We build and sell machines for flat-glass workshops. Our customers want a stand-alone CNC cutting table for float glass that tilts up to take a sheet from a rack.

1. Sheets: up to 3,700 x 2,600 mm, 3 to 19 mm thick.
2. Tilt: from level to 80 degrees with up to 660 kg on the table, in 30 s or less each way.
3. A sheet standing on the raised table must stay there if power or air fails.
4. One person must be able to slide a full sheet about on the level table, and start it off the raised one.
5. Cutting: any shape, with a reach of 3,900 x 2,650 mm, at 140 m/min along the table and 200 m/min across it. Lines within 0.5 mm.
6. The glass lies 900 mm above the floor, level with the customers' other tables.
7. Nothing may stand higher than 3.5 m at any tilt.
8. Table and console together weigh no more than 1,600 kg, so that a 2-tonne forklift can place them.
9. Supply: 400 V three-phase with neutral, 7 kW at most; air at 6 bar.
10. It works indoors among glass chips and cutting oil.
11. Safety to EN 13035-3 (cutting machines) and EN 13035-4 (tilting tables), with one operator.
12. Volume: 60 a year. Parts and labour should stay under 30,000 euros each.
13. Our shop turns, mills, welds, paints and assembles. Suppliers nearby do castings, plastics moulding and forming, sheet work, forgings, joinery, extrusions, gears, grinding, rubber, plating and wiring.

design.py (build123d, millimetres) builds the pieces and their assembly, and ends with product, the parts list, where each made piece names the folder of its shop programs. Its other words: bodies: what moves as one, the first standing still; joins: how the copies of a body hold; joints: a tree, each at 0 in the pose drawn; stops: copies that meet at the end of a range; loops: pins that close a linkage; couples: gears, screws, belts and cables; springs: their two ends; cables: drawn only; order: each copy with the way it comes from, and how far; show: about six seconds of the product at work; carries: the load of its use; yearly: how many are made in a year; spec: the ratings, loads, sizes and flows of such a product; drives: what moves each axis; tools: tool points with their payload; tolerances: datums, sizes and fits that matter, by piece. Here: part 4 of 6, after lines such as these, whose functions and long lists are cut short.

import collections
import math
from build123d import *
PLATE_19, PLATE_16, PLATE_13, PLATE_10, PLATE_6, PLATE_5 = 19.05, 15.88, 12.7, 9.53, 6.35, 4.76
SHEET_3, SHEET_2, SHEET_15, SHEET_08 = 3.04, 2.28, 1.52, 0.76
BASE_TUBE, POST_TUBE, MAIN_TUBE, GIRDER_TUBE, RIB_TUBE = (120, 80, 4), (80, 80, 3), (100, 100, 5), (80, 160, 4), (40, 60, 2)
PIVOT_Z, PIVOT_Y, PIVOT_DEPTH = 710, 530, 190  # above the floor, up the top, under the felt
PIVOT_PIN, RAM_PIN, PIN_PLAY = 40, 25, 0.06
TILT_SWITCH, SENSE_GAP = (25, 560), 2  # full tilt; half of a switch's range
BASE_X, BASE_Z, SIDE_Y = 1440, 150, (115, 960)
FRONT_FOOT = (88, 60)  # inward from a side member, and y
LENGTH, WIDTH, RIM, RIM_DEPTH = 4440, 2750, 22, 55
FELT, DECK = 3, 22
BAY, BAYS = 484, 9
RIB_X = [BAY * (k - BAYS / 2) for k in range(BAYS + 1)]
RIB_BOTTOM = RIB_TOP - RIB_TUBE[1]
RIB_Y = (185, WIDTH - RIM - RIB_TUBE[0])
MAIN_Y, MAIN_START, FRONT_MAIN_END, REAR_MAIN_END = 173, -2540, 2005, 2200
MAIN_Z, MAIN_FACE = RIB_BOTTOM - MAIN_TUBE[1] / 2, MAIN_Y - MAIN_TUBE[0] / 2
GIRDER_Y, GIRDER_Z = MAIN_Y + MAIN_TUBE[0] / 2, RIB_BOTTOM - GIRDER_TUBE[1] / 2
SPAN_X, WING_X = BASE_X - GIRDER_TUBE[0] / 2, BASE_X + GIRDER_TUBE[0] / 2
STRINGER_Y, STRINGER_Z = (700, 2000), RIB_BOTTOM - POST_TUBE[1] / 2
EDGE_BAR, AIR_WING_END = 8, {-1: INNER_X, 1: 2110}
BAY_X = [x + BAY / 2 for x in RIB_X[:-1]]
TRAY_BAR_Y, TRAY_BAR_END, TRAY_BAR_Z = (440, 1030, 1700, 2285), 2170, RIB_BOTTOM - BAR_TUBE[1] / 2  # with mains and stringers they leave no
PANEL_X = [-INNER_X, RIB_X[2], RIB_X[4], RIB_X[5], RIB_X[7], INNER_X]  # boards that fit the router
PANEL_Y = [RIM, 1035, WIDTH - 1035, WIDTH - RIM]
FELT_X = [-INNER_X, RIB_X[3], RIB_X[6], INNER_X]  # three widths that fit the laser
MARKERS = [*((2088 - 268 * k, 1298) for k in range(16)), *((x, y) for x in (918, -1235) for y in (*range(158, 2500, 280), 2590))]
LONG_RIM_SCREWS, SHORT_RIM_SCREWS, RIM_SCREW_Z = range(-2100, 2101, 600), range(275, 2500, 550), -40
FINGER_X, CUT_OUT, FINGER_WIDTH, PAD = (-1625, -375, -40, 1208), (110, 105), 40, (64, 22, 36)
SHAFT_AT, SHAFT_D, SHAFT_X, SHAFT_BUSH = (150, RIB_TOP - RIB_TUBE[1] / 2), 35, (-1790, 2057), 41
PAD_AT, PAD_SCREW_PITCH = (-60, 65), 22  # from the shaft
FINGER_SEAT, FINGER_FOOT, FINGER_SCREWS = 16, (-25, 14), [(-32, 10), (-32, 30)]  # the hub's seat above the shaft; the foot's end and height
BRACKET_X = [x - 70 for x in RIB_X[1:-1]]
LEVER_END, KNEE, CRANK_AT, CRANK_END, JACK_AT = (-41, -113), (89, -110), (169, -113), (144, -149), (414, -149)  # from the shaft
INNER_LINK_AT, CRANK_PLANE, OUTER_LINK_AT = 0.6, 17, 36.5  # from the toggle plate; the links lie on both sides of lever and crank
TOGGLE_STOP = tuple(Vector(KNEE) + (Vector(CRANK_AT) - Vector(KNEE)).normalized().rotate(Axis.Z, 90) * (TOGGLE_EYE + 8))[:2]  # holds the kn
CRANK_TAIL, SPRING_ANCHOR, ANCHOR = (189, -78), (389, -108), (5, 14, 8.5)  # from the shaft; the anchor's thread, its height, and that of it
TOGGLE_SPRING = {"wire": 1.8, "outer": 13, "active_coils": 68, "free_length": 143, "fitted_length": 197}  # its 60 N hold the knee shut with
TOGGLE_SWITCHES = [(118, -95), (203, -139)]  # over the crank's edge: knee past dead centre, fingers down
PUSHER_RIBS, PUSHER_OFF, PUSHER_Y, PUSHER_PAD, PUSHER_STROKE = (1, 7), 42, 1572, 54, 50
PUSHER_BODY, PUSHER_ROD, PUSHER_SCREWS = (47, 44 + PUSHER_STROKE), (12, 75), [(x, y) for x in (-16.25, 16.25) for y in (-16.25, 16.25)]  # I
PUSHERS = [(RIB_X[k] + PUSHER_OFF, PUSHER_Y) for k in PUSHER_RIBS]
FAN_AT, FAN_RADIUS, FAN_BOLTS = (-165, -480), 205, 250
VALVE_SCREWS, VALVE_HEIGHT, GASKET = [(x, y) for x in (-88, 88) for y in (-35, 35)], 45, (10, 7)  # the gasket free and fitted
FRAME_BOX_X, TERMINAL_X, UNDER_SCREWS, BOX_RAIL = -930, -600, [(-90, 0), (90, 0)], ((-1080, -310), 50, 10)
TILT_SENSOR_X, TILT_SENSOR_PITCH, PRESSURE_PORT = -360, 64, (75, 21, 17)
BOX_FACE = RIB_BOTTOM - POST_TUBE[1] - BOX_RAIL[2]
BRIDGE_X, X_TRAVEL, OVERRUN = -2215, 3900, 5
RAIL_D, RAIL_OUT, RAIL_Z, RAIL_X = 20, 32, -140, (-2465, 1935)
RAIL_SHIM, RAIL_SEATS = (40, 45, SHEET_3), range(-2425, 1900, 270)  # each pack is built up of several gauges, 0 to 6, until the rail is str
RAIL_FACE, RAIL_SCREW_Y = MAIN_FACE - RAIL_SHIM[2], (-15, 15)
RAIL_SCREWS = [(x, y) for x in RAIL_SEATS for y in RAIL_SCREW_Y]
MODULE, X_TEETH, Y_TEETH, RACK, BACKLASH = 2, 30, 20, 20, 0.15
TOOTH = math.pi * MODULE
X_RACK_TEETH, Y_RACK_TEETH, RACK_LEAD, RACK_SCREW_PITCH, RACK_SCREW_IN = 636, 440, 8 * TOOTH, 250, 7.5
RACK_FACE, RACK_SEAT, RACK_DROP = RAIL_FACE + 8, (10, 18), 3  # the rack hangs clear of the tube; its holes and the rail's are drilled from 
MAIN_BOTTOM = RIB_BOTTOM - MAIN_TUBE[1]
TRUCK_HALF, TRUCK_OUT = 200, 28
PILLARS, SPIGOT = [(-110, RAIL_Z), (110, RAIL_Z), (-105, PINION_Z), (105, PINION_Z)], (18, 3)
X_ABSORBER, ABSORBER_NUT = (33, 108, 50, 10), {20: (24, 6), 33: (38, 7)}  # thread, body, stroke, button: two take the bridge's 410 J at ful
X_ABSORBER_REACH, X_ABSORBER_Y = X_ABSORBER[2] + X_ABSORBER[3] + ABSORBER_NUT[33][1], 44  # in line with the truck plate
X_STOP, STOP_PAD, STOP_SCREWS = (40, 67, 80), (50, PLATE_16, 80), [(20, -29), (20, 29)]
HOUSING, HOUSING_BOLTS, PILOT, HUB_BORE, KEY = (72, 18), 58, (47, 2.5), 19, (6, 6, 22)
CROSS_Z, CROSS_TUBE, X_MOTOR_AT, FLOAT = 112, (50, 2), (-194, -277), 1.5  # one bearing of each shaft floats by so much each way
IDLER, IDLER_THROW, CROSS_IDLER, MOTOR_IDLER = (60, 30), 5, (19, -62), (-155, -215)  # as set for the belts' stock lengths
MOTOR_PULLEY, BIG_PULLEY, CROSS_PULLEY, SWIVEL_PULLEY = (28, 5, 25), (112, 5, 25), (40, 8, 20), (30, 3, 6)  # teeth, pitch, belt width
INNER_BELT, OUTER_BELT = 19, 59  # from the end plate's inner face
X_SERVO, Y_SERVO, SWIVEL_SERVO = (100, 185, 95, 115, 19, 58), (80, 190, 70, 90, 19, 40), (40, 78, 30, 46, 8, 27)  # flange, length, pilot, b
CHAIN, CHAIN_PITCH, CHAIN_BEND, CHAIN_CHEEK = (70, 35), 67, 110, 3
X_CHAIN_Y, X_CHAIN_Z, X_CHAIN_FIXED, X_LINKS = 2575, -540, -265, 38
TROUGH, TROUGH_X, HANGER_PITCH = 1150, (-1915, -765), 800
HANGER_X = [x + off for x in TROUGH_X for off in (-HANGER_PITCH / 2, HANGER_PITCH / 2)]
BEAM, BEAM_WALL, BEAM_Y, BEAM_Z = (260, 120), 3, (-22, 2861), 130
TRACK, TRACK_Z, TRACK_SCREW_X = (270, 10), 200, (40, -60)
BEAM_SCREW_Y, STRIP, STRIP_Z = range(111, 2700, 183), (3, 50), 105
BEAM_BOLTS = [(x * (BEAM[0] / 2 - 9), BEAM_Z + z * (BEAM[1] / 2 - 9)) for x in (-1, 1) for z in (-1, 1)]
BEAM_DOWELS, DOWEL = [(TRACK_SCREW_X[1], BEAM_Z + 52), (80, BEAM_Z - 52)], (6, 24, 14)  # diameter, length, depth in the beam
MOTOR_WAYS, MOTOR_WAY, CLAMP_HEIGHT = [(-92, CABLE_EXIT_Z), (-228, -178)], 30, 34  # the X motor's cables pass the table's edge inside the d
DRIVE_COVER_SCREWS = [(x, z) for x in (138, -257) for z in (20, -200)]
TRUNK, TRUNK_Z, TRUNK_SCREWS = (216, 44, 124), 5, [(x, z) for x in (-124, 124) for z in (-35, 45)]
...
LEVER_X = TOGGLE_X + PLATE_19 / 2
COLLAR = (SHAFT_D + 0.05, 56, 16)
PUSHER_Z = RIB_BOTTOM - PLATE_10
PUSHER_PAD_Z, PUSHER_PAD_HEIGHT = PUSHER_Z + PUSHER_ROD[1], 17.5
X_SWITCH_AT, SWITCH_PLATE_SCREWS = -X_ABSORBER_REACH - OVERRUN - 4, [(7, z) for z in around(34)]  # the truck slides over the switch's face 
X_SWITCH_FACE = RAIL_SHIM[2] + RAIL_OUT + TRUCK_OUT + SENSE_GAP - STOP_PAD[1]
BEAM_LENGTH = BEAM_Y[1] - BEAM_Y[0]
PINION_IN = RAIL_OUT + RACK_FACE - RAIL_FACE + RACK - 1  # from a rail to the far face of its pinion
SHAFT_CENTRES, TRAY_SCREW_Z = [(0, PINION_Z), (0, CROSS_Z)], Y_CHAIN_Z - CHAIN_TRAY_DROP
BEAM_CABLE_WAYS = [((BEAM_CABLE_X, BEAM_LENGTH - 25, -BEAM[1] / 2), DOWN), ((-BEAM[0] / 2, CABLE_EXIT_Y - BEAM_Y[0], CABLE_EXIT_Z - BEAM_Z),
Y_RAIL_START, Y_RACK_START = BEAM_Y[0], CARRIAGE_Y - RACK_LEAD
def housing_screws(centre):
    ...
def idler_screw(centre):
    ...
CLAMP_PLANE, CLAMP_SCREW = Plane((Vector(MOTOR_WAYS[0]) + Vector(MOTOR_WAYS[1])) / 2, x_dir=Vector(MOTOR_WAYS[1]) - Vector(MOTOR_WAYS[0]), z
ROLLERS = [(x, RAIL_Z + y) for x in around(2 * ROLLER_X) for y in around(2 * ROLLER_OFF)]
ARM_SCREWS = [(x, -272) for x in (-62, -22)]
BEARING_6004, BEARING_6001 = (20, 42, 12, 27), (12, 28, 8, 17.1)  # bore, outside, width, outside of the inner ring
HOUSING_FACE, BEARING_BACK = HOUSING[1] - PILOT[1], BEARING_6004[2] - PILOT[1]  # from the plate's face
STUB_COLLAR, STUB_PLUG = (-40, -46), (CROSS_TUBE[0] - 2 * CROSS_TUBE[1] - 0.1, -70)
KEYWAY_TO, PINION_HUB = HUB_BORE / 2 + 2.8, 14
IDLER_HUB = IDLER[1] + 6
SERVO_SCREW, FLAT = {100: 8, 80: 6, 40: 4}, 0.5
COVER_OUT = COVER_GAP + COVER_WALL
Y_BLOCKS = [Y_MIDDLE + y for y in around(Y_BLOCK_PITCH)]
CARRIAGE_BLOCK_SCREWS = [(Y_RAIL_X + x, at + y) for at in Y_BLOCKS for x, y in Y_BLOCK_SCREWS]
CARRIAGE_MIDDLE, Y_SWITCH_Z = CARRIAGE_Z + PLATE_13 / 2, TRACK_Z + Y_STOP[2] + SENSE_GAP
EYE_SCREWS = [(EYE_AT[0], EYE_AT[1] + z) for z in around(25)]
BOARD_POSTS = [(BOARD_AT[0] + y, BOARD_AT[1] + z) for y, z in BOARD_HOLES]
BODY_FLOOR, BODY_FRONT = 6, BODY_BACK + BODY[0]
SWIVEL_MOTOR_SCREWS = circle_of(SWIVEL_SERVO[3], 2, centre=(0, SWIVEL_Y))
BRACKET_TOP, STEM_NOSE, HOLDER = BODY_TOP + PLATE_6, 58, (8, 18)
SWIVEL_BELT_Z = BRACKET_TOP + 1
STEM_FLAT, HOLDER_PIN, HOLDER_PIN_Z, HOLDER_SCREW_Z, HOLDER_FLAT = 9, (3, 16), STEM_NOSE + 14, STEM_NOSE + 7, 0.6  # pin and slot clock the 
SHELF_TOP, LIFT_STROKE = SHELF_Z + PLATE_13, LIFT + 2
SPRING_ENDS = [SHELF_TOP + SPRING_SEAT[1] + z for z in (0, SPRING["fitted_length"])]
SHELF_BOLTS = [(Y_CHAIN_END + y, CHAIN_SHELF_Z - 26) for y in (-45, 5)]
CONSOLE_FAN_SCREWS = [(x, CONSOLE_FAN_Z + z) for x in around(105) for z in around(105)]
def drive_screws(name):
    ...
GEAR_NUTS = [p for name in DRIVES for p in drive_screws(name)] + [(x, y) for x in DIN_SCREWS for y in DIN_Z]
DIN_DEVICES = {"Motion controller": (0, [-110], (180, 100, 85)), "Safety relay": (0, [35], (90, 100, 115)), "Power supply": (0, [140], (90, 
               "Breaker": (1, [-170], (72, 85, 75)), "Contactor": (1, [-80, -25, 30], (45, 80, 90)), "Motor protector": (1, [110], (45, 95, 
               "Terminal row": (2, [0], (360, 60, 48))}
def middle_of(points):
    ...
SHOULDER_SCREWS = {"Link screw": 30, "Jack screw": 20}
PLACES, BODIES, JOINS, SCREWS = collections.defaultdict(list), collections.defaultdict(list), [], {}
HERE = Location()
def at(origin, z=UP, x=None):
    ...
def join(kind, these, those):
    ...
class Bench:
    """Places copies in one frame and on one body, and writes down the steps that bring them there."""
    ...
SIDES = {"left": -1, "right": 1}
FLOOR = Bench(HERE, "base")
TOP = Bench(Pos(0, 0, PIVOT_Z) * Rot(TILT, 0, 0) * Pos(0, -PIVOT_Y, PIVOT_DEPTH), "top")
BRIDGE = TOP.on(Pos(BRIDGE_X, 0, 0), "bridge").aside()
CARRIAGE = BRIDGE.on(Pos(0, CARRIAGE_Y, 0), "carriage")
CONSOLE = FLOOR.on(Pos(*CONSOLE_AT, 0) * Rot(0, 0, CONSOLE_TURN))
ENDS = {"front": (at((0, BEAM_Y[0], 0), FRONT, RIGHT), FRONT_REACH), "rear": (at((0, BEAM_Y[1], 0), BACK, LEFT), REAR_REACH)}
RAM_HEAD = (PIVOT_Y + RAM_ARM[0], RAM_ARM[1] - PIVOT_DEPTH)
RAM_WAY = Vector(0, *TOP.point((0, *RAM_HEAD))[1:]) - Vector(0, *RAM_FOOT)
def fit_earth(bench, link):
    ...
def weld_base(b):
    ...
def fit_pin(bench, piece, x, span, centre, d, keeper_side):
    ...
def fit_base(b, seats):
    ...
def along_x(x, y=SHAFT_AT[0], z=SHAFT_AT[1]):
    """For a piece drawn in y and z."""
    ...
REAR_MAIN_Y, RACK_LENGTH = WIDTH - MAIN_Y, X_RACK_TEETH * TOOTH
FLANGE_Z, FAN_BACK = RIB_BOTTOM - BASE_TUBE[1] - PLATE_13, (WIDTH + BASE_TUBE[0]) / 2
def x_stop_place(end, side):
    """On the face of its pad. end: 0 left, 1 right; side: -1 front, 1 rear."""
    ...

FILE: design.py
def weld_top(t):
    front, rear = t.put("Front main", Pos(0, MAIN_Y, MAIN_Z)), t.put("Rear main", Pos(0, REAR_MAIN_Y, MAIN_Z))
    girders = t.put("Girder", *(at((x, GIRDER_Y, GIRDER_Z), UP, BACK) for x in around(2 * BASE_X)), weld=front + rear)
    for tube, x, y, way in ((front, MAIN_START, MAIN_Y, LEFT), (rear, MAIN_START, REAR_MAIN_Y, LEFT), (rear, REAR_MAIN_END, REAR_MAIN_Y, RIGHT)):
        t.put("Main cap", at((x, y, MAIN_Z), way, BACK), way=way, weld=tube)
    stringers = t.put("Stringer", *(Pos(-SPAN_X, y, STRINGER_Z) for y in STRINGER_Y), weld=girders)
    t.put("Box rail", Pos(0, STRINGER_Y[0], BOX_FACE + BOX_RAIL[2] / 2), way=DOWN, weld=stringers[:1])
    air = t.put("Air main", Pos(0, WIDTH / 2, STRINGER_Z), weld=girders)
    t.put("Valve flange", Pos(0, WIDTH / 2, FLANGE_Z), way=DOWN, weld=air)
    t.put("Fan hanger", at((0, FAN_BACK + PLATE_6, 0), FRONT, RIGHT), way=BACK, weld=air)
    wing_stringers = t.put("Wing stringer", *(Pos(WING_X, y, STRINGER_Z) for y in STRINGER_Y), weld=girders[1:])
    wings, bosses = [], []
    for (name, side), girder in zip(SIDES.items(), girders):
        x, out = side * BASE_X, (side, 0, 0)
        wings += t.put(f"{name.title()} air wing", at((side * WING_X, WIDTH / 2, STRINGER_Z), UP, out), weld=[girder])
        t.put("Tube cap", at((side * AIR_WING_END[side], WIDTH / 2, STRINGER_Z), out, BACK), way=out, weld=wings[-1:])
        for y, way, across in ((GIRDER_Y, FRONT, RIGHT), (WIDTH - GIRDER_Y, BACK, LEFT)):
            t.put("Girder cap", at((x, y, MAIN_BOTTOM), way, across), way=DOWN, weld=[girder])
        for face in (-1, 1):
            wall, way = x + face * GIRDER_TUBE[0] / 2, (face, 0, 0)
            boss = t.put("Pivot boss", at((wall, PIVOT_Y, -PIVOT_DEPTH), way), way=way, weld=[girder])
            bosses.append((boss, wall + face * PLATE_13, face))
            t.put("Ram lug", along_x(wall - PLATE_13 * (face < 0), *RAM_HEAD), way=way, weld=[girder])
    ribs = {k: t.put("Joint rib" if x in PANEL_X else "Rib", at((x, RIB_Y[0], SHAFT_AT[1]), UP, BACK), weld=front + rear) for k, x in enumerate(RIB_X) if 0 < k < BAYS}
    ends = t.put("Left end rib", at((RIB_X[0], RIM, SHAFT_AT[1]), UP, BACK), weld=front + rear + wings[:1])
    ends += t.put("Right end rib", at((RIB_X[-1], RIM, SHAFT_AT[1]), UP, BACK), weld=rear + wing_stringers)
    t.put("Rear edge tube", Pos(0, RIB_Y[1] + RIB_TUBE[0] / 2, SHAFT_AT[1]), weld=ends + sum(ribs.values(), []))
    all_ribs = [ends[0], *sum(ribs.values(), []), ends[1]]
    t.put("Tray bar", *(Pos(-SPAN_X, y, TRAY_BAR_Z) for y in TRAY_BAR_Y), way=DOWN, weld=[rib for rib, x in zip(all_ribs, RIB_X) if abs(x) < SPAN_X])
    for side, rows in ((-1, TRAY_BAR_Y + STRINGER_Y), (1, TRAY_BAR_Y)):  # the left wing has no stringers
        t.put("Wing tray bar", *(at((side * WING_X, y, TRAY_BAR_Z), UP, (side, 0, 0)) for y in rows), way=DOWN, weld=[rib for rib, x in zip(all_ribs, RIB_X) if side * x > WING_X])
    brackets = t.put("Shaft bracket", *map(along_x, BRACKET_X), weld=front)
    t.put("Front edge bar", Pos(0, RIM + EDGE_BAR / 2, SHAFT_AT[1]), weld=ends + brackets)
    brackets += t.put("Toggle plate", along_x(FRONT_MAIN_END), way=DOWN, weld=front)
    t.put("Jack boss", along_x(FRONT_MAIN_END + PLATE_13) * Pos(*JACK_AT), way=RIGHT, travel=60, weld=brackets[-1:])
    for k, pusher in zip(PUSHER_RIBS, PUSHERS):
        t.put("Pusher bracket", Pos(*pusher, PUSHER_Z), way=DOWN, weld=ribs[k])
    seat_y = RACK_FACE + RACK + RACK_SEAT[0] / 2
    for tube, y in ((front, seat_y), (rear, WIDTH - seat_y)):
        t.put("Rack seat", Pos(X_RACK_START + RACK_LENGTH / 2, y, MAIN_BOTTOM - RACK_SEAT[1] / 2), way=DOWN, weld=tube)
    for tube, side in ((front, -1), (rear, 1)):
        t.put("Stop pad", *(x_stop_place(end, side) for end in (0, 1)), way=(0, side, 0), weld=tube)
    t.put("Trough hanger", *(Pos(x, TROUGH_Y - HANGER[1] / 2, 0) for x in HANGER_X), way=DOWN, weld=rear)
    for boss, x, face in bosses:
        t.put("Pivot bush", at((x, PIVOT_Y, -PIVOT_DEPTH), (-face, 0, 0)), way=(face, 0, 0), glue=boss)
    for x, bracket in zip([*BRACKET_X, FRONT_MAIN_END], brackets):
        t.put("Shaft bush", along_x(x), way=LEFT, travel=40, press=[bracket])
    return all_ribs


LINK_X = FRONT_MAIN_END + PLATE_13 + OUTER_LINK_AT
TOGGLE_PULL = Vector(SPRING_ANCHOR) - Vector(CRANK_TAIL)
TOGGLE_SPRING_PLACE = at((*CRANK_TAIL, ANCHOR[2]), TOGGLE_PULL) * Pos(0, 0, (TOGGLE_PULL.length - TOGGLE_SPRING["fitted_length"]) / 2)
JACK_PLACE = at((LINK_X + PLATE_19 / 2, SHAFT_AT[0] + JACK_AT[0], SHAFT_AT[1] + JACK_AT[1]), FRONT, RIGHT)


def fit_supports(t):
    s = t.on(body="supports")
    s.put("Finger hub", *(along_x(x - FINGER_WIDTH / 2) for x in FINGER_X))
    collars = along_x(FRONT_MAIN_END - SHAFT_BUSH_SIZES[4] - 0.4 - COLLAR[2]), along_x(FRONT_MAIN_END + PLATE_13 + 0.4)
    s.put("Shaft collar", collars[0])
    shaft = s.put("Support shaft", Pos(0, *SHAFT_AT), way=RIGHT, travel=LENGTH)
    s.put("Shaft collar", collars[1], way=RIGHT, travel=60)
    for collar in collars:
        s.on(collar).screws("Set", 8, 10, [(0, SHAFT_D / 2 + 10, COLLAR[2] / 2)], BACK)
    s.put("Spring pin", *(Pos(x, SHAFT_AT[0], SHAFT_AT[1] - 25) for x in FINGER_X), press=shaft)
    for x in FINGER_X:
        finger = s.on(along_x(x - FINGER_WIDTH / 2))
        finger.put("Finger", way=BACK)
        finger.screws("Cap", 8, 30, [(y, FINGER_SEAT + FINGER_FOOT[1], z) for y, z in FINGER_SCREWS], BACK)
        s.put("Finger pad", Pos(x, SHAFT_AT[0] + PAD_AT[0] + PAD[1] / 2, SHAFT_AT[1] + PAD_AT[1]))
        s.screws("Cap", 5, 35, [(x + off, SHAFT_AT[0] + PAD_AT[0] - 20, SHAFT_AT[1] + PAD_AT[1]) for off in around(PAD_SCREW_PITCH)], FRONT)
    plate = t.on(along_x(FRONT_MAIN_END + PLATE_13))
    link, crank = plate.on(body="toggle link"), plate.on(body="toggle crank")
    plate.screws("Cap", 10, 12, [(*TOGGLE_STOP, 0)])
    plate.put("Crank stub", Pos(*CRANK_AT), travel=60)
    link.put("Inner link", Pos(0, 0, INNER_LINK_AT), travel=60)
    s.put("Support lever", along_x(TOGGLE_X), way=RIGHT, travel=60)
    s.put("Spring pin", at((LEVER_X, SHAFT_AT[0] - 25, SHAFT_AT[1]), BACK), way=FRONT, travel=60, press=shaft)
    arm = crank.aside()
    arm.put("Toggle crank", Pos(0, 0, CRANK_PLANE))
    arm.put("Spring anchor", at((*CRANK_TAIL, CRANK_PLANE), DOWN), way=DOWN, travel=20)
    crank.fit("toggle crank", arm, travel=60)
    plate.put("Spring anchor", Pos(*SPRING_ANCHOR), travel=20)
    plate.put("Toggle spring", TOGGLE_SPRING_PLACE, path=[(0, 20, 0), (0, 0, 250)])
    for place in TOGGLE_SWITCHES:
        plate.switch(at((*place, CRANK_PLANE - SENSE_GAP), DOWN), CRANK_PLANE - SENSE_GAP + PLATE_13, DOWN)
    plate.put("Wide washer M10", Pos(*CRANK_AT, OUTER_LINK_AT), travel=20)
    plate.screws("Cap", 10, 50, [(*CRANK_AT, OUTER_LINK_AT + 2.5)])
    link.put("Outer link", Pos(0, 0, OUTER_LINK_AT), travel=60)
    link.put("Link screw", *(Pos(*p, INNER_LINK_AT + PLATE_16) for p in (LEVER_END, KNEE)), travel=60)
    t.unit(("Support jack barrel", JACK_PLACE, "jack barrel"), ("Support jack rod", JACK_PLACE, "jack rod"), way=RIGHT, travel=60)
    plate.put("Jack screw", Pos(*JACK_AT, JACK_BOSS[1]), travel=60)
    crank.put("Jack screw", Pos(*CRANK_END, CRANK_PLANE + PLATE_19), travel=60)


def lay_deck(t, ribs):
    """Trays and boards are bedded in polyurethane sealant, which makes the air chambers tight and holds the deck down on every rib against the fan. The trays' floors lie on the bars."""
    trays, panels = [], {}
    for k, x in enumerate(BAY_X):
        seats = ["Left air wing-1" if k == 0 else "Right air wing-1" if k == BAYS - 1 else "Air main-1", *ribs[k:k + 2]]
        trays += [{0: t.put("Air tray", at((x, WIDTH / 2, RIB_BOTTOM), UP, LEFT), glue=["Front main-1", *seats]),
                   2: t.put("Pusher tray" if k in PUSHER_RIBS else "Air tray", Pos(x, WIDTH / 2, RIB_BOTTOM), glue=["Rear main-1", *seats])}]
    for column, (left, right) in enumerate(zip(PANEL_X, PANEL_X[1:])):
        for row in range(len(PANEL_Y) - 1):
            beds = [rib for rib, x in zip(ribs, RIB_X) if left <= x <= right] + [name for bay, x in zip(trays, BAY_X) if left < x < right for name in bay.get(row, [])]
            panels[column, row] = t.put(f"Deck panel {'ABCDE'[column]}{row + 1}", Pos(0, 0, -FELT), glue=beds + panels.get((column, row - 1), []))
    t.put("Tapping screw", *(Pos(*p) for key in panels for p in level(deck_screws(*key), -FELT)), travel=40)
    for k, (start, end) in enumerate(zip(FELT_X, FELT_X[1:])):
        t.put(f"Felt {'ABC'[k]}", Pos(0, 0, -FELT), glue=[names[0] for (column, _), names in panels.items() if PANEL_X[column] < end and PANEL_X[column + 1] > start])
    for (column, row), panel in panels.items():
        if markers := within(MARKERS, PANEL_X[column:column + 2], PANEL_Y[row:row + 2]):
            t.put("Marker", *(at((*p, -FELT), DOWN) for p in markers), glue=panel)
    for (name, _), pusher in zip(SIDES.items(), PUSHERS):
        t.unit(("Pusher barrel", Pos(*pusher, PUSHER_Z)), ("Pusher rod", Pos(*pusher, PUSHER_Z), f"{name} pusher"), way=DOWN, travel=150)
        t.screws("Cap", 5, 100, level(PUSHER_SCREWS, PUSHER_Z - PUSHER_BODY[1], pusher), DOWN)
        pad = t.on(Pos(*pusher, PUSHER_PAD_Z), f"{name} pusher")
        pad.put("Pusher pad")
        pad.screws("Sunk", 8, 30, [(0, 0, PUSHER_PAD_HEIGHT - 1)])
    for piece, turn, reach, screws in (("Long rim", 0, WIDTH, LONG_RIM_SCREWS), ("Long rim", 180, WIDTH, LONG_RIM_SCREWS),
                                       *(("Short rim", turn, LENGTH, [y - WIDTH / 2 for y in SHORT_RIM_SCREWS]) for turn in (90, 270))):
        edge = t.on(Pos(0, WIDTH / 2, 0) * Rot(0, 0, turn) * Pos(0, -reach / 2, 0))
        edge.put(piece, Pos(0, RIM / 2, -RIM_DEPTH / 2 - 0.5), way=FRONT)
        if turn:
            edge.put("Tapping screw", *(at((x, 0, RIM_SCREW_Z), FRONT) for x in screws), way=FRONT, travel=40)
        else:
            edge.screws("Sunk", 5, 30, [(x, 0, RIM_SCREW_Z) for x in screws], FRONT)


def fit_underside(t):
    valve = t.put("Fan valve", Pos(0, WIDTH / 2, FLANGE_Z), way=DOWN)
    t.screws("Cap", 8, 55, level(VALVE_SCREWS, FLANGE_Z - VALVE_HEIGHT, (0, WIDTH / 2)), DOWN)
    t.put("Fan gasket", Pos(0, WIDTH / 2, FLANGE_Z - VALVE_HEIGHT - GASKET[0]), way=DOWN, glue=valve)
    t.put("Fan", at((FAN_AT[0], FAN_BACK, FAN_AT[1]), FRONT, RIGHT), way=FRONT, travel=420)
    t.screws("Cap", 10, 20, [(x, FAN_BACK + PLATE_6, z) for x, z in circle_of(FAN_BOLTS, 4, centre=FAN_AT)], BACK)
    for piece, x, screws in (("Frame box", FRAME_BOX_X, UNDER_SCREWS), ("Tilt sensor", TILT_SENSOR_X, [(x, 0) for x in around(TILT_SENSOR_PITCH)]), ("Valve terminal", TERMINAL_X, UNDER_SCREWS)):
        under = t.on(at((x, STRINGER_Y[0], BOX_FACE), DOWN, RIGHT))
        under.put(piece)
        under.screws("Cap", 5, 10, level(screws, 4))
    under.put("Pressure switch", at(PRESSURE_PORT, RIGHT), way=RIGHT, travel=30)
    fit_earth(t, "top")
    for y, rack_y, out, run in ((RAIL_FACE, RACK_FACE + RACK, FRONT, LEFT), (WIDTH - RAIL_FACE, WIDTH - RACK_FACE - RACK, BACK, RIGHT)):
        rail = t.on(at((0, y, RAIL_Z), out, RIGHT))
        rail.put("Rail shim", *(Pos(x, 0, -RAIL_SHIM[2]) for x in RAIL_SEATS), travel=200)
        rail.put("X rail", travel=200)
        rail.screws("Cap", 5, 16, level(RAIL_SCREWS, 5))
        rack_bench = t.on(at((X_RACK_START + (run == LEFT) * RACK_LENGTH, rack_y, MAIN_BOTTOM - RACK_DROP), out, run))
        rack_bench.put("X rack", way=BACK)
        rack_bench.screws("Cap", 6, 25, [(x, RACK_SCREW_IN, RACK - 4) for x in rack_screws(X_RACK_TEETH)])


def fit_x_stops(t, end):
    length, height, _ = X_STOP
    for side in (-1, 1):
        stop = t.on(x_stop_place(end, side))
        holder = stop.aside()
        holder.put("X stop")
        holder.put("X absorber", at((-ABSORBER_NUT[X_ABSORBER[0]][1], X_ABSORBER_Y, 0), LEFT), way=LEFT, travel=120)
        for x, way in ((0, LEFT), (length, RIGHT)):
            holder.put("X absorber nut", at((x, X_ABSORBER_Y, 0), way, UP), way=way, travel=80)
        stop.fit(f"X stop {len(PLACES['X stop'])}", holder, BACK, 25)
        stop.screws("Cap", 10, 80, [(x, height, z) for x, z in STOP_SCREWS], BACK)
        if side > 0:
            plate, face = stop.on(at((0, height, 0), BACK, RIGHT)), X_SWITCH_FACE - height
            plate.put("Switch plate", travel=30)
            plate.screws("Cap", 4, 12, level(SWITCH_PLATE_SCREWS, PLATE_5))
            plate.switch(Pos(X_SWITCH_AT, 0, face), PLATE_5 - face, UP, 30)

def hang_top(b, t):
    b.fit("top", t, (0, -0.2, 1), 900)
    for side in SIDES.values():
        x = side * BASE_X
        b.put("Pivot shim", at((x - side * BASE_TUBE[0] / 2, 0, PIVOT_Z), (side, 0, 0)), way=t.way(DOWN), travel=100)
        fit_pin(b, "Pivot pin", x, CHEEK_SPAN, (0, PIVOT_Z), PIVOT_PIN, -1)
        fit_pin(Bench(t.frame, t.body, b.steps), "Upper ram pin", x, LUG_SPAN, RAM_HEAD, RAM_PIN, 1)
    b.switch(at((BASE_X, LEVEL_Y, REST_Z - SENSE_GAP), DOWN), REST_Z - SENSE_GAP - LEVEL_BRACKET_Z + PLATE_5, DOWN)
    b.switch(at((SPAN_X - SENSE_GAP, *TILT_SWITCH), LEFT), (CHEEK_SPAN - GIRDER_TUBE[0]) / 2 - SENSE_GAP, LEFT)


def fit_bearing(e, place, turning, shaft, play=0):
    """A housing and its bearing; the place's z points to the plate that closes them."""
    seat = e.on(place)
    seat.put("Floating housing" if play else "Bearing housing", Pos(0, 0, -HOUSING_FACE), travel=120)
    rings = Pos(0, 0, -BEARING_BACK - play)
    inner, _ = seat.unit(("Shaft bearing inner ring", rings, turning), ("Shaft bearing outer ring", rings), travel=120)
    join("press", [inner], shaft)


KEYED = Rot(0, 0, 90)  # keys and the pinions' first teeth point to the top's z


def fit_pulley(e, piece, z, key=True, hub=HUB_BORE, pulley=CROSS_PULLEY):
    if key:
        e.put("Key", Pos(0, 0, z + 14), way=RIGHT, travel=8)
    e.put(piece, Pos(0, 0, z), travel=100)
    d, flat = (5, 0) if hub == HUB_BORE else (4, FLAT)
    e.screws("Set", d, 6, [(flat - hub / 2 - 6, 0, z + pulley[2] + 9)], LEFT)


def fit_idler(e, centre, plane):
    screw, seat = idler_screw(centre), PLATE_16 + plane - INNER_BELT
    if plane == OUTER_BELT:
        e.put("Idler spacer", Pos(*screw, PLATE_16), way=RIGHT, travel=60)
    e.put("Belt idler", at((*centre, seat), UP, Vector(screw) - Vector(centre)), travel=60)
    e.screws("Cap", 8, 50 + plane - INNER_BELT, [(*screw, seat + IDLER_HUB)])


def build_end(name, e, reach):
    """An end of the bridge: truck, pillars, pinion shaft and end plate."""
    truck, centre = e.on(Pos(0, 0, TRUCK_OUT - reach - PLATE_16)), SHAFT_CENTRES[0]
    shaft = e.on(Pos(*centre) * KEYED, f"{name} pinion").put(f"{name.title()} pinion shaft")
    fit_bearing(e, Pos(*centre), f"{name} pinion", shaft, FLOAT)
    fit_bearing(e, at((*centre, TRUCK_OUT - reach), DOWN, LEFT), f"{name} pinion", shaft)
    truck.put("Truck plate", way=DOWN)
    truck.screws("Sunk", 6, 30, level(housing_screws(centre), 0), DOWN)
    truck.put("Guide roller" if name == "front" else "Plain roller", *(at((x, y, 0), DOWN, (0, RAIL_Z - y, 0)) for x, y in ROLLERS), way=DOWN, travel=60)
    truck.lock_nuts(12, level(ROLLERS, PLATE_16))
    truck.put(f"{name.title()} pillar", *(Pos(*p, PLATE_16) for p in PILLARS))
    e.put(f"{name.title()} end plate")
    e.screws("Sunk", 6, 30, level(housing_screws(centre), PLATE_16))
    e.screws("Cap", 10, 110 if name == "front" else 200, level(PILLARS, PLATE_16))
    if name == "rear":
        truck.put("Chain arm", way=FRONT)
        truck.screws("Cap", 6, 20, level(ARM_SCREWS, -PLATE_5), DOWN)


X_MOTOR_PLACE = at((*X_MOTOR_AT, 0), UP, LEFT)


def build_bridge(b):
    beam = b.on(Pos(0, BEAM_Y[0], BEAM_Z))
    extrusion = beam.put("Beam")
    for name, (place, _) in ENDS.items():
        hand = 1 if name == "front" else -1
        b.on(place).put("Beam dowel", *(Pos(hand * x, y, -DOWEL[2]) for x, y in BEAM_DOWELS), travel=30, press=extrusion)
    for mouth, out in BEAM_CABLE_WAYS:
        beam.put("Beam grommet", at(mouth, out), way=out, travel=20)
    b.put("Track plate", Pos(0, 0, TRACK_Z))
    b.screws("Sunk", 6, 20, [(x, y, TRACK_Z) for x in TRACK_SCREW_X for y in BEAM_SCREW_Y])
    b.put("Guard strip", Pos((BEAM[0] + STRIP[0]) / 2, 0, STRIP_Z), way=RIGHT)
    b.screws("Button", 5, 10, [(BEAM[0] / 2 + STRIP[0], y, STRIP_Z) for y in BEAM_SCREW_Y], RIGHT)
    b.put("Chain tray", Pos(-BEAM[0] / 2, 0, Y_CHAIN_Z), way=LEFT)
    b.screws("Button", 5, 10, [(-BEAM[0] / 2 - SHEET_2, y, TRAY_SCREW_Z) for y in CHAIN_TRAY_SCREWS], LEFT)
    fit_earth(b, "bridge")
    b.put("Y rail", Pos(Y_RAIL_X, Y_RAIL_START, TRACK_Z))
    b.screws("Cap", 5, 16, [(Y_RAIL_X, Y_RAIL_START + y, TRACK_Z + 9) for y in Y_RAIL_SCREWS])
    rack_bench = b.on(at((-TRACK[0] / 2, Y_RACK_START + Y_RACK_TEETH * TOOTH, TRACK_Z), UP, FRONT))
    rack_bench.put("Y rack")
    rack_bench.screws("Cap", 6, 25, [(x, RACK_SCREW_IN, RACK - 4) for x in rack_screws(Y_RACK_TEETH)])
    for way, face in Y_STOPS.items():
        stop = b.on(at((DOG_X, face, TRACK_Z), UP, (way, 0, 0)))
        stop.put("Y stop")
        stop.screws("Sunk", 8, 35, level(Y_STOP_SCREWS, Y_STOP[2]))

    cross = b.on(body="cross shaft").aside()
    tube = cross.on(ENDS["front"][0]).put("Cross tube", at((*SHAFT_CENTRES[1], STUB_COLLAR[1]), DOWN))
    stubs = {name: cross.on(place).put(f"{name.title()} stub", Pos(*SHAFT_CENTRES[1]) * KEYED, weld=tube) for name, (place, _) in ENDS.items()}
    b.fit("cross shaft", cross, FRONT, BEAM_LENGTH + 200)
    for name, (place, reach) in ENDS.items():
        e = b.on(place)
        fit_bearing(e, Pos(*SHAFT_CENTRES[1]), "cross shaft", stubs[name], FLOAT * (name == "rear"))
        build_end(name, end := e.aside(), reach)
        e.fit(f"{name} end", end)
        e.screws("Cap", 8, 35, level(BEAM_BOLTS, PLATE_16))
        e.screws("Sunk", 6, 30, level(housing_screws(SHAFT_CENTRES[1]), PLATE_16))
        low, high = (e.on(Pos(*centre) * KEYED, body) for centre, body in zip(SHAFT_CENTRES, (f"{name} pinion", "cross shaft")))
        if name == "front":
            e.put("Plate grommet", *(Pos(*p, PLATE_16) for p in MOTOR_WAYS), travel=30)
            clamp = e.on(CLAMP_PLANE.location)
            clamp.put("Cable clamp", travel=60)
            clamp.screws("Cap", 5, 16, [(0, CLAMP_SCREW, 4)])
            motor = e.on(X_MOTOR_PLACE)
            motor.unit(("X motor", HERE), ("X motor rotor", HERE, "X rotor"), way=DOWN, travel=80)
            motor.screws("Cap", 8, 25, level(circle_of(X_SERVO[3], 4), -X_SERVO[0] / 10), DOWN)
            fit_pulley(motor.on(body="X rotor"), "Motor pulley", INNER_BELT, key=False, pulley=MOTOR_PULLEY)
            fit_pulley(low, "Big pulley", INNER_BELT, pulley=BIG_PULLEY)
            e.lay("Motor belt", Pos(0, 0, INNER_BELT), "wound")  # the endless belts are slipped over their pulleys while slack
            fit_idler(e, MOTOR_IDLER, INNER_BELT)
        plane = OUTER_BELT if name == "front" else INNER_BELT
        fit_pulley(low, "Cross pulley", plane)
        fit_pulley(high, "Cross pulley", plane)
        e.lay("Cross belt", Pos(0, 0, plane), "wound")
        fit_idler(e, CROSS_IDLER, plane)
    rear = b.on(ENDS["rear"][0])
    for piece, place, screws in (("Belt guard", Pos(0, 0, PLATE_16), GUARD_SCREWS), ("Cable trunk", at((0, 0, 0), DOWN, LEFT), TRUNK_SCREWS)):
        rear.on(place).put(piece, travel=60)
        for pair in (screws[:2], screws[2:]):
            rear.on(place).screws("Button", 5, 10, level(pair, SHEET_15))


def build_head(h):
    plate, stem = h.on(along_x(HEAD_X, 0, 0)), h.on(Pos(STEM_X, 0, 0), "head")
    face = plate.on(Pos(0, 0, PLATE_10))
    plate.put("Head plate")
    face.put("Lift rail")
    face.screws("Cap", 4, 12, level(LIFT_RAIL_SCREWS, 5))
    face.on(body="head").put("Lift block", way=FRONT, travel=150)
    face.put("Edge sensor", Pos(*EYE_AT))
    face.screws("Cap", 3, 16, level(EYE_SCREWS, 11))
    face.put("Board post", *(Pos(*p) for p in BOARD_POSTS))
    face.put("Head board", Pos(*BOARD_AT, 10))
    face.screws("Button", 3, 6, level(BOARD_POSTS, 11.6))

    body = stem.aside()
    turning, cartridge = body.on(body="stem"), stem.aside()  # the bearings are pressed onto the stem by their inner rings, and then slide into the body
    spindle = cartridge.on(body="stem").put("Stem")
    cartridge.on(body="stem").put("Holder pin", at((0, -HOLDER_PIN[1] / 2, HOLDER_PIN_Z), BACK), way=FRONT, travel=30, press=spindle)
    for z in (BODY_Z + BODY_FLOOR, BODY_TOP - BEARING_6001[2]):
        inner, _ = cartridge.unit(("Stem bearing inner ring", Pos(0, 0, z), "stem"), ("Stem bearing outer ring", Pos(0, 0, z)))
        join("press", [inner], spindle)
        if z == BODY_Z + BODY_FLOOR:
            cartridge.on(body="stem").put("Inner spacer", Pos(0, 0, z + BEARING_6001[2]))
            cartridge.put("Bearing spacer", Pos(0, 0, z + BEARING_6001[2]))
    body.put("Head body", Pos(0, 0, BODY_Z))
    body.fit("stem", cartridge)
    body.put("Swivel bracket", Pos(0, 0, BODY_TOP))
    body.screws("Sunk", 4, 16, level(BODY_SCREWS, BRACKET_TOP))
    turning.unit(("Wheel holder", HERE), ("Cutting wheel", at((0, 0, WHEEL_Z), BACK), "wheel"), way=DOWN, travel=30)
    turning.screws("Set", 4, 5, [(HOLDER_FLAT - HOLDER[0] / 2 - 5, 0, HOLDER_SCREW_Z)], LEFT)
    fit_pulley(turning, "Stem pulley", SWIVEL_BELT_Z, False, BEARING_6001[0], SWIVEL_PULLEY)
    motor = body.on(Pos(0, SWIVEL_Y, 0))
    motor.unit(("Swivel motor", Pos(0, 0, BODY_TOP)), ("Swivel motor rotor", Pos(0, 0, BODY_TOP), "swivel rotor"), way=DOWN)
    body.screws("Cap", 4, 10, level(SWIVEL_MOTOR_SCREWS, BODY_TOP - SWIVEL_SERVO[0] / 10), DOWN)
    fit_pulley(motor.on(body="swivel rotor"), "Swivel pulley", SWIVEL_BELT_Z, False, SWIVEL_SERVO[4], SWIVEL_PULLEY)
    body.lay("Swivel belt", Pos(0, 0, SWIVEL_BELT_Z), "wound")
    body.put("Swivel guard", Pos(0, 0, BRACKET_TOP), travel=40)
    body.screws("Button", 3, 6, level(SWIVEL_GUARD_SCREWS, BRACKET_TOP + SHEET_08))
    stem.fit("head body", body, RIGHT)
    stem.screws("Cap", 4, 50, [(BODY_FRONT - STEM_X, y, z) for y, z in LIFT_BLOCK_SCREWS], RIGHT)

    h.put("Jack shelf", Pos(STEM_X, 0, SHELF_Z), way=RIGHT)
    h.screws("Cap", 6, 20, [(HEAD_X, y, SHELF_Z + PLATE_13 / 2) for y in SHELF_SCREWS], LEFT)
    jack = at((STEM_X, LIFT_JACK_Y, SHELF_TOP), DOWN, RIGHT)
    stem.put("Rod nut", Pos(0, LIFT_JACK_Y, BRACKET_TOP), way=RIGHT)
    h.unit(("Lift barrel", jack), ("Lift rod", jack, "head"))
    stem.put("Rod nut", at((0, LIFT_JACK_Y, BODY_TOP), DOWN), way=DOWN, travel=20)
    spring_rod, stop_rod = RODS
    stem.put("Nut M6", *(Pos(*p, BRACKET_TOP) for p in RODS), way=FRONT)
    stem.put("Lock nut M6", at((*stop_rod, SHELF_Z), DOWN), way=FRONT)
    stem.put("Spring rod", Pos(*spring_rod, BODY_TOP + SPRING_ROD))
    stem.put("Stop rod", Pos(*stop_rod, BODY_TOP + STOP_ROD))
    for piece in ("Spring seat", "Lift spring"):
        h.put(piece, Pos(STEM_X + spring_rod[0], spring_rod[1], SPRING_ENDS[0]))
    stem.put("Upper spring seat", at((*spring_rod, SPRING_ENDS[1]), DOWN))
    stem.lock_nuts(6, [(*spring_rod, SPRING_ENDS[1] + SPRING_SEAT[1]), (*stop_rod, SHELF_TOP + LIFT)])
    clip = stem.on(along_x(BODY_FRONT - STEM_X, *OIL_CLIP))
    clip.put("Oil clip", travel=20)
    clip.screws("Cap", 3, 8, [(0, 0, 0.8)])


def build_carriage(c):
    c.put("Y block", *(Pos(Y_RAIL_X, y, TRACK_Z) for y in Y_BLOCKS), way=FRONT)
    deck = c.aside()
    deck.put("Carriage plate", Pos(0, 0, CARRIAGE_Z))
    dog, absorber_z = deck.on(Pos(DOG_X, Y_MIDDLE, 0)).aside(), TRACK_Z + Y_ABSORBER_Z
    dog.put("Stop dog", Pos(0, 0, CARRIAGE_Z))
    dog.put("Y absorber", *(at((x, 0, absorber_z), BACK) for x in Y_ABSORBER_X), way=BACK, travel=120)
    dog.put("Y absorber nut", *(at((x, DOG[1] / 2, absorber_z), BACK, RIGHT) for x in Y_ABSORBER_X), way=BACK, travel=80)
    deck.fit("stop dog", dog, DOWN)
    deck.screws("Cap", 8, 30, level(DOG_SCREWS, CARRIAGE_TOP, (DOG_X, Y_MIDDLE)))
    for place in Y_SWITCHES:
        deck.switch(Pos(*place, Y_SWITCH_Z), CARRIAGE_TOP - Y_SWITCH_Z, UP)
    deck.put("Back plate", way=DOWN, travel=40)
    deck.screws("Sunk", 5, 16, level(BACK_SCREWS, CARRIAGE_Z - PLATE_5), DOWN)
    for piece, place in (("Pressure regulator", REGULATOR_AT), ("Head valves", VALVES_AT)):
        deck.put(piece, at((*place, CARRIAGE_TOP), UP, BACK))
        deck.screws("Cap", 5, 12, level(UNIT_SCREWS, CARRIAGE_TOP + 4, place))
    deck.put("Oil tank", Pos(*TANK_AT, CARRIAGE_TOP))
    fit_earth(deck, "carriage")
    c.fit("carriage plate", deck)
    c.screws("Cap", 5, 16, level(CARRIAGE_BLOCK_SCREWS, CARRIAGE_TOP - BLOCK_SCREW_SINK))
    motor = c.on(Pos(Y_PINION_X, 0, 0)).aside()
    motor.unit(("Y motor", at((0, 0, CARRIAGE_TOP), DOWN, RIGHT)), ("Y motor rotor", at((0, 0, CARRIAGE_TOP), DOWN, LEFT), "Y rotor"))
    pinion_bench = motor.on(at((0, 0, TRACK_Z + 1), UP, LEFT), "Y rotor")
    pinion_bench.put("Y pinion", way=DOWN)
    pinion_bench.screws("Set", 5, 6, [(-HUB_BORE / 2 - 6, 0, RACK + PINION_HUB / 2)], LEFT)
    c.fit("Y motor", motor)
    c.screws("Cap", 6, 20, level(circle_of(Y_SERVO[3], 4, centre=(Y_PINION_X, 0)), CARRIAGE_TOP + Y_SERVO[0] / 10))
    build_head(head := c.aside())
    c.fit("head", head, RIGHT)
    c.screws("Cap", 6, 25, [(HEAD_FACE, y, CARRIAGE_MIDDLE) for y in HEAD_PLATE_SCREWS], RIGHT)
    c.put("Hood", Pos(0, 0, CARRIAGE_Z), travel=400)
    c.put("Head cover", along_x(HEAD_X, 0, 0), way=RIGHT)
    for side in (-1, 1):
        wall, out = side * (CARRIAGE_HALF + COVER_OUT), (0, side, 0)
        c.screws("Button", 5, 12, [(x, y + side * COVER_OUT, CARRIAGE_MIDDLE) for x, y in HOOD_SCREWS[side]], out)
        c.screws("Button", 4, 12, [(HEAD_X + PLATE_10 / 2, wall, z) for z in HEAD_COVER_SCREWS], out)
    c.put("Chain shelf")
    c.screws("Button", 5, 16, [(BACK_X, y, z) for y, z in SHELF_BOLTS], LEFT)
    c.lock_nuts(5, [(BACK_X + PLATE_5 + SHEET_3, y, z) for y, z in SHELF_BOLTS], RIGHT)


class Chain:
    """An energy chain. From its fixed pin it runs along x, turns up and comes back to its moving pin, at x = reach; sense."""

    def __init__(self, axis, place, links, reach, sense):
        self.axis, self.place, self.links, self.reach, self.sense = axis, place, links, reach, sense
        self.bodies = [f"{axis} link {k + 1}" for k in range(links)]

    def pins(self, travel=0):
        def on_course(s):
            turn = min(max(s - lower, 0) / CHAIN_BEND, math.pi)
            return min(s, lower) + CHAIN_BEND * math.sin(turn) - max(s - lower - math.pi * CHAIN_BEND, 0), CHAIN_BEND * (1 - math.cos(turn))

        reach = self.reach + self.sense * travel
        lower = (self.links * CHAIN_PITCH - math.pi * CHAIN_BEND + reach) / 2
        for _ in range(4):
            s, pins = 0, [(0, 0)]
            for _ in range(self.links):
                for _ in range(5):
                    s += CHAIN_PITCH - math.dist(on_course(s), pins[-1])
                pins.append(on_course(s))
            lower += (reach - pins[-1][0]) / 2
        return pins

    def headings(self, travel=0):
        pins = self.pins(travel)
        return [math.degrees(math.atan2(abs(b[1] - a[1]), b[0] - a[0])) for a, b in zip(pins, pins[1:])]

    def bends(self, travel=0):
        headings = self.headings(travel)
        return [after - before for before, after in zip([0, *headings], headings)]

    def lay(self, fixed, moving, floor, shelf):
        """Screws one bracket to its floor, clips the links on one by one, and screws the other bracket to its shelf."""
        self.bench, self.ends = fixed.on(self.place), (fixed.body, moving.body)
        self.bench.put("Fixed chain bracket", path=[(0, 0, 60), (-200, 0, 0)])
        self.bolt(self.bench, floor)
        for body, (x, z), heading in zip(self.bodies, self.pins(), self.headings()):
            self.bench.on(body=body).lay("Chain link", Pos(x, 0, z) * Rot(0, -heading, 0), "opened")
        end = self.bench.on(Pos(self.reach, 0, 2 * CHAIN_BEND), moving.body)
        end.lay("Moving chain bracket", HERE, "opened")
        self.bolt(end, shelf)

    @staticmethod
    def bolt(bracket, sheet):
        bracket.screws("Button", 5, 16, level(CHAIN_SCREWS, BRACKET_FLOOR - PIN_HEIGHT))
        bracket.lock_nuts(5, level(CHAIN_SCREWS, -PIN_HEIGHT - sheet), DOWN)


X_CHAIN = Chain("X", at((X_CHAIN_FIXED, X_CHAIN_Y, X_CHAIN_Z + PIN_HEIGHT), UP, LEFT), X_LINKS, X_CHAIN_FIXED - BRIDGE_X, -1)
Y_CHAIN = Chain("Y", at((Y_CHAIN_X, Y_CHAIN_FIXED, Y_CHAIN_Z + PIN_HEIGHT), UP, BACK), Y_LINKS, CARRIAGE_Y + Y_CHAIN_END - Y_CHAIN_FIXED, 1)


def mount_bridge(t, b, c):
    t.fit("bridge", b, LEFT, 800)
    b, c = (Bench(bench.frame, bench.body, t.steps) for bench in (b, c))
    fit_x_stops(t, 0)
    for name, (place, reach) in ENDS.items():
        shaft = b.on(place * Pos(*SHAFT_CENTRES[0], -reach - PINION_IN) * KEYED, f"{name} pinion")
        shaft.put("Key", Pos(0, 0, 14), way=RIGHT, travel=8)
        shaft.put("X pinion", way=DOWN, travel=60)
        shaft.screws("Set", 5, 10, [(-HUB_BORE / 2 - 10, 0, RACK + PINION_HUB / 2)], LEFT)
        truck = b.on(place * Pos(0, 0, TRUCK_OUT - reach - PLATE_16))
        truck.put("Guard post", *(at(p, DOWN) for p in level(GUARD_POSTS, 0)), way=DOWN, travel=20)
        truck.put("Pinion guard", Pos(0, 0, -GUARD_POST), path=[(0, -22, 0), (0, 0, -200)])
        truck.screws("Button", 5, 10, level(GUARD_POSTS, -GUARD_POST - SHEET_15), DOWN)
    for x in TROUGH_X:
        t.put("Chain trough", Pos(x, TROUGH_Y, X_CHAIN_Z), way=DOWN, travel=270)
    t.screws("Button", 6, 10, [(x, TROUGH_Y + SHEET_15, z) for x in HANGER_X for z in HANGER_SCREWS], BACK)
    front = b.on(ENDS["front"][0])
    front.put("Drive cover", travel=160)
    for out, side in ((LEFT, -1), (RIGHT, 1)):
        front.screws("Button", 5, 12, [(x + side * COVER_OUT, y, PLATE_16 / 2) for x, y in DRIVE_COVER_SCREWS if x * side > 0], out)
    X_CHAIN.lay(t, b, SHEET_15, PLATE_5)
    Y_CHAIN.lay(b, c, SHEET_2, SHEET_3)


WALL_IN, GEAR_PLACE = COLUMN_FRONT + SHEET_15, at((0, GEAR_Y, GEAR_Z), BACK, LEFT)

def build_console(k):
    front = lambda points, y=COLUMN_FRONT: [(x, y, z) for x, z in points]
    plinth = k.put("Plinth", at((0, PLINTH[1] / 2, PLINTH[2]), DOWN, RIGHT))
    shell = k.put("Console shell", weld=plinth)
    gear = k.on(GEAR_PLACE)
    for x, y in GEAR_SCREWS:
        seat = gear.on(at((x, y, 0), UP, (x, 0, 0))).aside()
        bracket = seat.put("Plate bracket", weld=shell)
        seat.put("Clinch nut M5", at((0, 0, -SHEET_2), DOWN), way=DOWN, travel=50, press=bracket)
        gear.fit(f"bracket {len(PLACES['Plate bracket'])}", seat, BACK, COLUMN[2])
    k.put("Console roof", Pos(0, COLUMN_FRONT + COLUMN[1] / 2, COLUMN_TOP - SHEET_15), weld=shell)
    k.put("Console grommet", at((KEYBOARD_AT[0], COLUMN_FRONT, KEYBOARD_LEAD_Z), FRONT), way=FRONT, travel=20)
    for side in (-1, 1):
        row = [p for p in BACK_PANEL_SCREWS + GLAND_PLATE_SCREWS if p[0] * side > 0]
        k.put("Clinch nut M5", *(at(p, FRONT) for p in front(row, COLUMN_BACK - SHEET_15)), path=[(0, -20, 0), (-side * 60, 0, 0), (0, 100, 0)], press=shell)

    desk = k.aside()
    board = desk.put("Desk")
    shelf = desk.put("Mouse shelf", Pos(*MOUSE_AT, DESK_Z), weld=board)
    desk.put("Clinch nut M5", *(at(p, FRONT) for p in front(DESK_SCREWS, COLUMN_FRONT - SHEET_2)), way=FRONT, travel=20, press=board)
    desk.put("Desk pillar", *(at(p, BACK) for p in front(DESK_BOLTS, COLUMN_FRONT - DESK_DEPTH + SHEET_2)), way=DOWN)
    desk.screws("Button", 6, 16, front(DESK_BOLTS, COLUMN_FRONT - DESK_DEPTH), FRONT)
    k.fit("desk", desk, FRONT)
    k.screws("Button", 6, 16, front(DESK_BOLTS, WALL_IN), BACK)
    k.screws("Button", 5, 8, front(DESK_SCREWS, WALL_IN), BACK)
    monitor = at((MONITOR_AT[0], COLUMN_FRONT, MONITOR_AT[1]), FRONT, RIGHT)
    k.unit(("Monitor", monitor), ("Screen", monitor), way=FRONT)
    k.screws("Button", 4, 10, front([(MONITOR_AT[0] + x, MONITOR_AT[1] + z) for x, z in VESA], WALL_IN), BACK)
    for piece, screws in (("Computer", PC_SCREWS), ("Mains filter", FILTER_SCREWS), *(("Earth block", [p]) for p in EARTH_SCREWS)):
        k.put(piece, at(*front([middle_of(screws)], WALL_IN), BACK, RIGHT), path=[(0, 25, 0), (-middle_of(screws)[0] / 2, 0, 0), (0, 400, 0)])
        (k.locked_screws if piece == "Earth block" else k.screws)("Button", 5, 10, front(screws), FRONT)
    k.put("Stop disc", at(*front([PANEL_DEVICES["Emergency stop"]]), FRONT), way=FRONT)
    for piece, place in PANEL_DEVICES.items():
        k.put(piece, at(*front([place], COLUMN_FRONT - 1.5 * (piece == "Emergency stop")), FRONT, RIGHT), way=FRONT)
    k.put("Legend plate", *(at((x, COLUMN_FRONT, z - LEGEND_DROP), FRONT, RIGHT) for x, z in map(PANEL_DEVICES.get, LEGENDS)), way=FRONT, glue=shell)
    k.put("Ring nut M22", *(at(p, BACK, RIGHT) for p in front(PANEL_DEVICES.values(), WALL_IN)), way=BACK, travel=60)
    k.put("Main switch", at((COLUMN[0] / 2, *MAIN_SWITCH_AT), RIGHT, BACK), way=RIGHT)
    k.put("Ring nut M22", at((COLUMN[0] / 2 - SHEET_15, *MAIN_SWITCH_AT), LEFT), way=LEFT, travel=60)

    panel = gear.aside()
    plate = panel.put("Gear plate")
    panel.put("Clinch nut M5", *(at(p, DOWN) for p in level(GEAR_NUTS, 0)), way=DOWN, travel=20, press=plate)
    for name, (x, _, _) in DRIVES.items():
        panel.put(name, Pos(x, DRIVE_Z, SHEET_2))
        panel.screws("Cap", 5, 10, level(drive_screws(name), SHEET_2 + 4))
    rails = panel.put("DIN rail", *(Pos(0, y, SHEET_2) for y in DIN_Z))
    panel.screws("Button", 5, 6, [(x, y, SHEET_2 + 1) for x in DIN_SCREWS for y in DIN_Z])
    for name, (rail, places, _) in DIN_DEVICES.items():
        panel.put(name, *(Pos(x, DIN_Z[rail], SHEET_2) for x in places), way=RIGHT, travel=DIN_LENGTH, clamp=[rails[rail]])  # they slide on from the rail's end
    gear.fit("gear plate", panel, UP, 400)
    gear.screws("Cap", 5, 8, level(GEAR_SCREWS, SHEET_2))

    glands, back = (k.on(at((0, COLUMN_BACK + SHEET_15, 0), FRONT, RIGHT)).aside() for _ in range(2))
    glands.put("Gland plate")
    for size, (_, places) in GLANDS.items():
        glands.put(f"Cable gland M{size}", *(at(p, DOWN) for p in level(places, 0)), way=DOWN)
        glands.put(f"Ring nut M{size}", *(Pos(*p, SHEET_15) for p in places))
    k.fit("gland plate", glands, BACK)
    k.locked_screws("Button", 5, 8, front(GLAND_PLATE_SCREWS, COLUMN_BACK + SHEET_15), BACK)
    back.put("Console back")
    back.put("Console fan", Pos(0, CONSOLE_FAN_Z, SHEET_15))
    back.screws("Button", 4, 20, level(CONSOLE_FAN_SCREWS, 0), DOWN)
    back.put("Earth block", Pos(*BACK_EARTH, SHEET_15))
    back.locked_screws("Button", 5, 10, [(*BACK_EARTH, 0)], DOWN)
    k.fit("console back", back, BACK)
    k.screws("Button", 5, 8, front(BACK_PANEL_SCREWS, COLUMN_BACK + SHEET_15), BACK)
    k.put("Keyboard", Pos(*KEYBOARD_AT, DESK_Z), travel=60, rests=board)
    k.put("Mouse", Pos(*MOUSE_AT, DESK_Z + SHEET_2), travel=60, rests=shelf)


fit_base(FLOOR, weld_base(FLOOR))
RIBS = weld_top(TOP)
fit_supports(TOP)
lay_deck(TOP, RIBS)
fit_underside(TOP)
fit_x_stops(TOP, 1)
hang_top(FLOOR, TOP)
build_bridge(BRIDGE)
build_carriage(CARRIAGE)
mount_bridge(Bench(TOP.frame, TOP.body, FLOOR.steps), BRIDGE, CARRIAGE)
build_console(console := CONSOLE.aside())
FLOOR.fit("console", console)


# ================================================================ the product

ORANGE, BLACK_PAINT = "#d9781e paint", "#242427 paint"
STEEL, SHEET_STEEL, SHAFT_STEEL, ALLOY_STEEL, ALUMINIUM = "mild steel S235", "steel DC01", "steel C45", "alloy steel 42CrMo4", "aluminium 6061-T6"
MADE = {
    (STEEL, ORANGE): ["Cross member", "Side member", "Spine", "Runner", "Rear tie", "Tube cap", "Foot plate", "Front foot plate", "Cheek", "Rest post", "Foot web", "Pedal foot", "Toe", "Outrigger", "Pack shelf",
                      "Left brace", "Right brace", "Level bracket", "Tray bar", "Wing tray bar", "Stop pad",
                      "Front main", "Rear main", "Main cap", "Girder", "Girder cap", "Stringer", "Box rail", "Wing stringer", "Air main", "Left air wing", "Right air wing", "Valve flange",
                      "Fan hanger", "Pivot boss", "Ram lug", "Rib", "Joint rib", "Left end rib", "Right end rib", "Rear edge tube", "Front edge bar", "Shaft bracket", "Toggle plate",
                      "Jack boss", "Pusher bracket", "Rack seat", "Trough hanger"],
    (STEEL, "zinc steel"): ["Keeper", "Support lever", "Inner link", "Outer link", "Toggle crank", "Shaft collar", "X stop", "Switch plate", "Y stop", "Truck plate", "Chain arm", "Stop dog", "Desk pillar"],
    (SHAFT_STEEL, "steel"): ["Support shaft"],
    (STEEL, "steel"): ["Cross tube", "Front stub", "Rear stub"],
    (SHAFT_STEEL, "blackened steel"): ["Front pinion shaft", "Rear pinion shaft", "X pinion", "Y pinion", "Stem", "Crank stub"],
    (ALLOY_STEEL, "steel"): ["Pivot pin", "Lower ram pin", "Upper ram pin"],
    (SHEET_STEEL, BLACK_PAINT): ["Chain trough", "Chain tray", "Belt guard", "Pinion guard", "Cable trunk", "Plinth", "Console shell", "Console roof", "Console back", "Gland plate",
                                 "Plate bracket", "Desk", "Mouse shelf"],
    ("galvanised steel DX51D", "zinc steel"): ["Air tray", "Pusher tray", "Swivel guard", "Gear plate", "Rail shim"],
    ("aluminium 6063-T6", "aluminium"): ["Beam", "Guard strip"],
    (ALUMINIUM, "aluminium"): ["Track plate", "Front end plate", "Rear end plate", "Front pillar", "Rear pillar", "Bearing housing", "Floating housing", "Idler spacer",
                               "Carriage plate", "Head plate", "Jack shelf", "Head body", "Bearing spacer", "Inner spacer", "Swivel bracket", "Finger", "Finger hub"],
    ("aluminium 5052-H32", BLACK_PAINT): ["Back plate", "Chain shelf"],
    ("ABS", "#141415 plastic"): ["Drive cover", "Hood", "Head cover"],
    ("acetal (POM)", "black plastic"): ["Pusher pad", "Spring seat", "Upper spring seat"],
    ("acetal (POM)", "#e08a22 plastic"): ["Finger pad"],
    ("sintered bronze", "bronze"): ["Pivot bush", "Shaft bush"],
    ("brass C360", "brass"): ["Marker"],
    ("beech", "beech"): ["Long rim", "Short rim"],
    ("MDF", "MDF"): [name for name in PLACES if name.startswith("Deck panel")],
    ("felt", "#222426 felt"): [name for name in PLACES if name.startswith("Felt")],
    ("foam", "black rubber"): ["Fan gasket"],
    ("spring steel", "steel"): ["Lift spring", "Toggle spring"],
    ("FR4", "green plastic"): ["Head board"],
}


def thread(d, start, length, way=DOWN, male=False, pitch=None):
    return {"male": male, "d": d, "pitch": pitch or PITCH[d], "from": list(start), "to": list(Vector(start) + Vector(way) * length)}


def tapped(d, mouths, length, way=DOWN):
    return [thread(d, mouth, length, way) for mouth in mouths]


PLANNED = {"Foot plate": tapped(20, [(0, 0, PLATE_16)], PLATE_16), "Front foot plate": tapped(20, [(FRONT_FOOT[0], 0, PLATE_16)], PLATE_16),
           "Swivel bracket": tapped(6, level(RODS, PLATE_6), PLATE_6) + tapped(4, level(SWIVEL_MOTOR_SCREWS, PLATE_6), PLATE_6) + tapped(3, level(SWIVEL_GUARD_SCREWS, PLATE_6), PLATE_6)}


def bought(name, grams, finish="steel", threads=(), material=None):
    return {"bought": name, "grams": grams, "finish": finish, **({"threads": list(threads)} if threads else {}), **({"material": material} if material else {})}


GREY, DARK = "#a9adb2 plastic", "#18181a plastic"
RAM, PEDAL = "hydraulic cylinder 50/30 x 356, 160 bar, cushioned, with spherical eyes and holding valve", "guarded foot switch 24 V 2 A, two contacts, with safety latch"
JACK, PUSHER = "air cylinder 32 x 50, 6 bar, with a rear eye and an adjustable rod eye", "compact air cylinder ISO 21287 32 x 50, 6 bar, rod 68 longer, with home sensor 24 V"
LIFTER = "low-friction air cylinder ISO 6432 25 x 42, 6 bar, rod 75 longer"
X_MOTOR, Y_MOTOR = "servo motor 400 V 1.5 kW 4.8 N m 3000 rpm with encoder and brake", "servo motor 400 V 1 kW 4 N m 2500 rpm with encoder and brake"
SWIVEL_MOTOR, TOOL = "servo motor 230 V 100 W 0.32 N m with absolute encoder", "wheel holder with slot and flat, and carbide glass cutting wheel 5.6 x 1.1, 145 degrees"
Y_GUIDE, LIFT_GUIDE, SCREEN_UNIT = "profile rail guide size 20", "wide profile rail guide size 15", "21 inch monitor 230 V 25 W, VESA 100"
PANEL_THREAD = [thread(22, (0, 0, 0), 14, male=True, pitch=1.5)]
ENERGY_CHAIN = "energy chain 70 x 35, pitch 67, bend 110, with end brackets"
BOUGHT = {
    **{name: {"bought": standard} for name, standard in SCREWS.items()},
    **{f"Nut M{d}": {"bought": f"ISO4032 M{d}"} for d in NUT},
    **{f"{use} bearing {ring} ring": {"bought": f"BEARING {size}"} for use, size in (("Shaft", 6004), ("Stem", 6001)) for ring in ("inner", "outer")},
    **{f"Lock nut M{d}": {"bought": f"ISO7040 M{d}"} for d in LOCK_NUT},
    **{f"Toothed washer M{d}": bought(f"toothed lock washer DIN 6798 A for M{d}", 0.3) for d in (5, 6)},
    "Wide washer M10": bought("wide washer ISO 7093 for M10", 12, "zinc steel"), "Pivot shim": bought("pack of shim rings DIN 988 40 x 50", 22),
    "Switch nut": {"bought": "ISO4035 M12x1"}, "Rod nut": {"bought": "ISO4035 M10x1.25"}, "Clinch nut M5": {"bought": "CLINCH M5"},
    **{name: {"bought": f"ISO2338 {d}x{length}"} for name, (d, length) in (("Beam dowel", DOWEL[:2]), ("Holder pin", HOLDER_PIN))},
    "Spring anchor": bought("grooved spring post M5 x 14", 4, "blackened steel", [thread(ANCHOR[0], (0, 0, 0), 9, male=True)]),
    "Spring pin": bought("slotted spring pin ISO 8752 10 x 50", 19, "blackened steel", material="spring steel"),
    "Tapping screw": bought("countersunk tapping screw ISO 7050 ST5.5 x 32", 4, "zinc steel", [thread(TAPPER[0], (0, 0, -3), TAPPER[1] - 3, male=True, pitch=-1.8)]),
    "Spring rod": {"bought": f"ROD M6x{SPRING_ROD}"}, "Stop rod": {"bought": f"ROD M6x{STOP_ROD}"},
    **{name: bought(f"shoulder screw ISO 7379 12 x {length}, M10", 24 + length, "blackened steel", [thread(10, (0, 0, 0), 16, male=True)]) for name, length in SHOULDER_SCREWS.items()},
    "Key": bought("parallel key DIN 6885 A 6 x 6 x 22", 6),
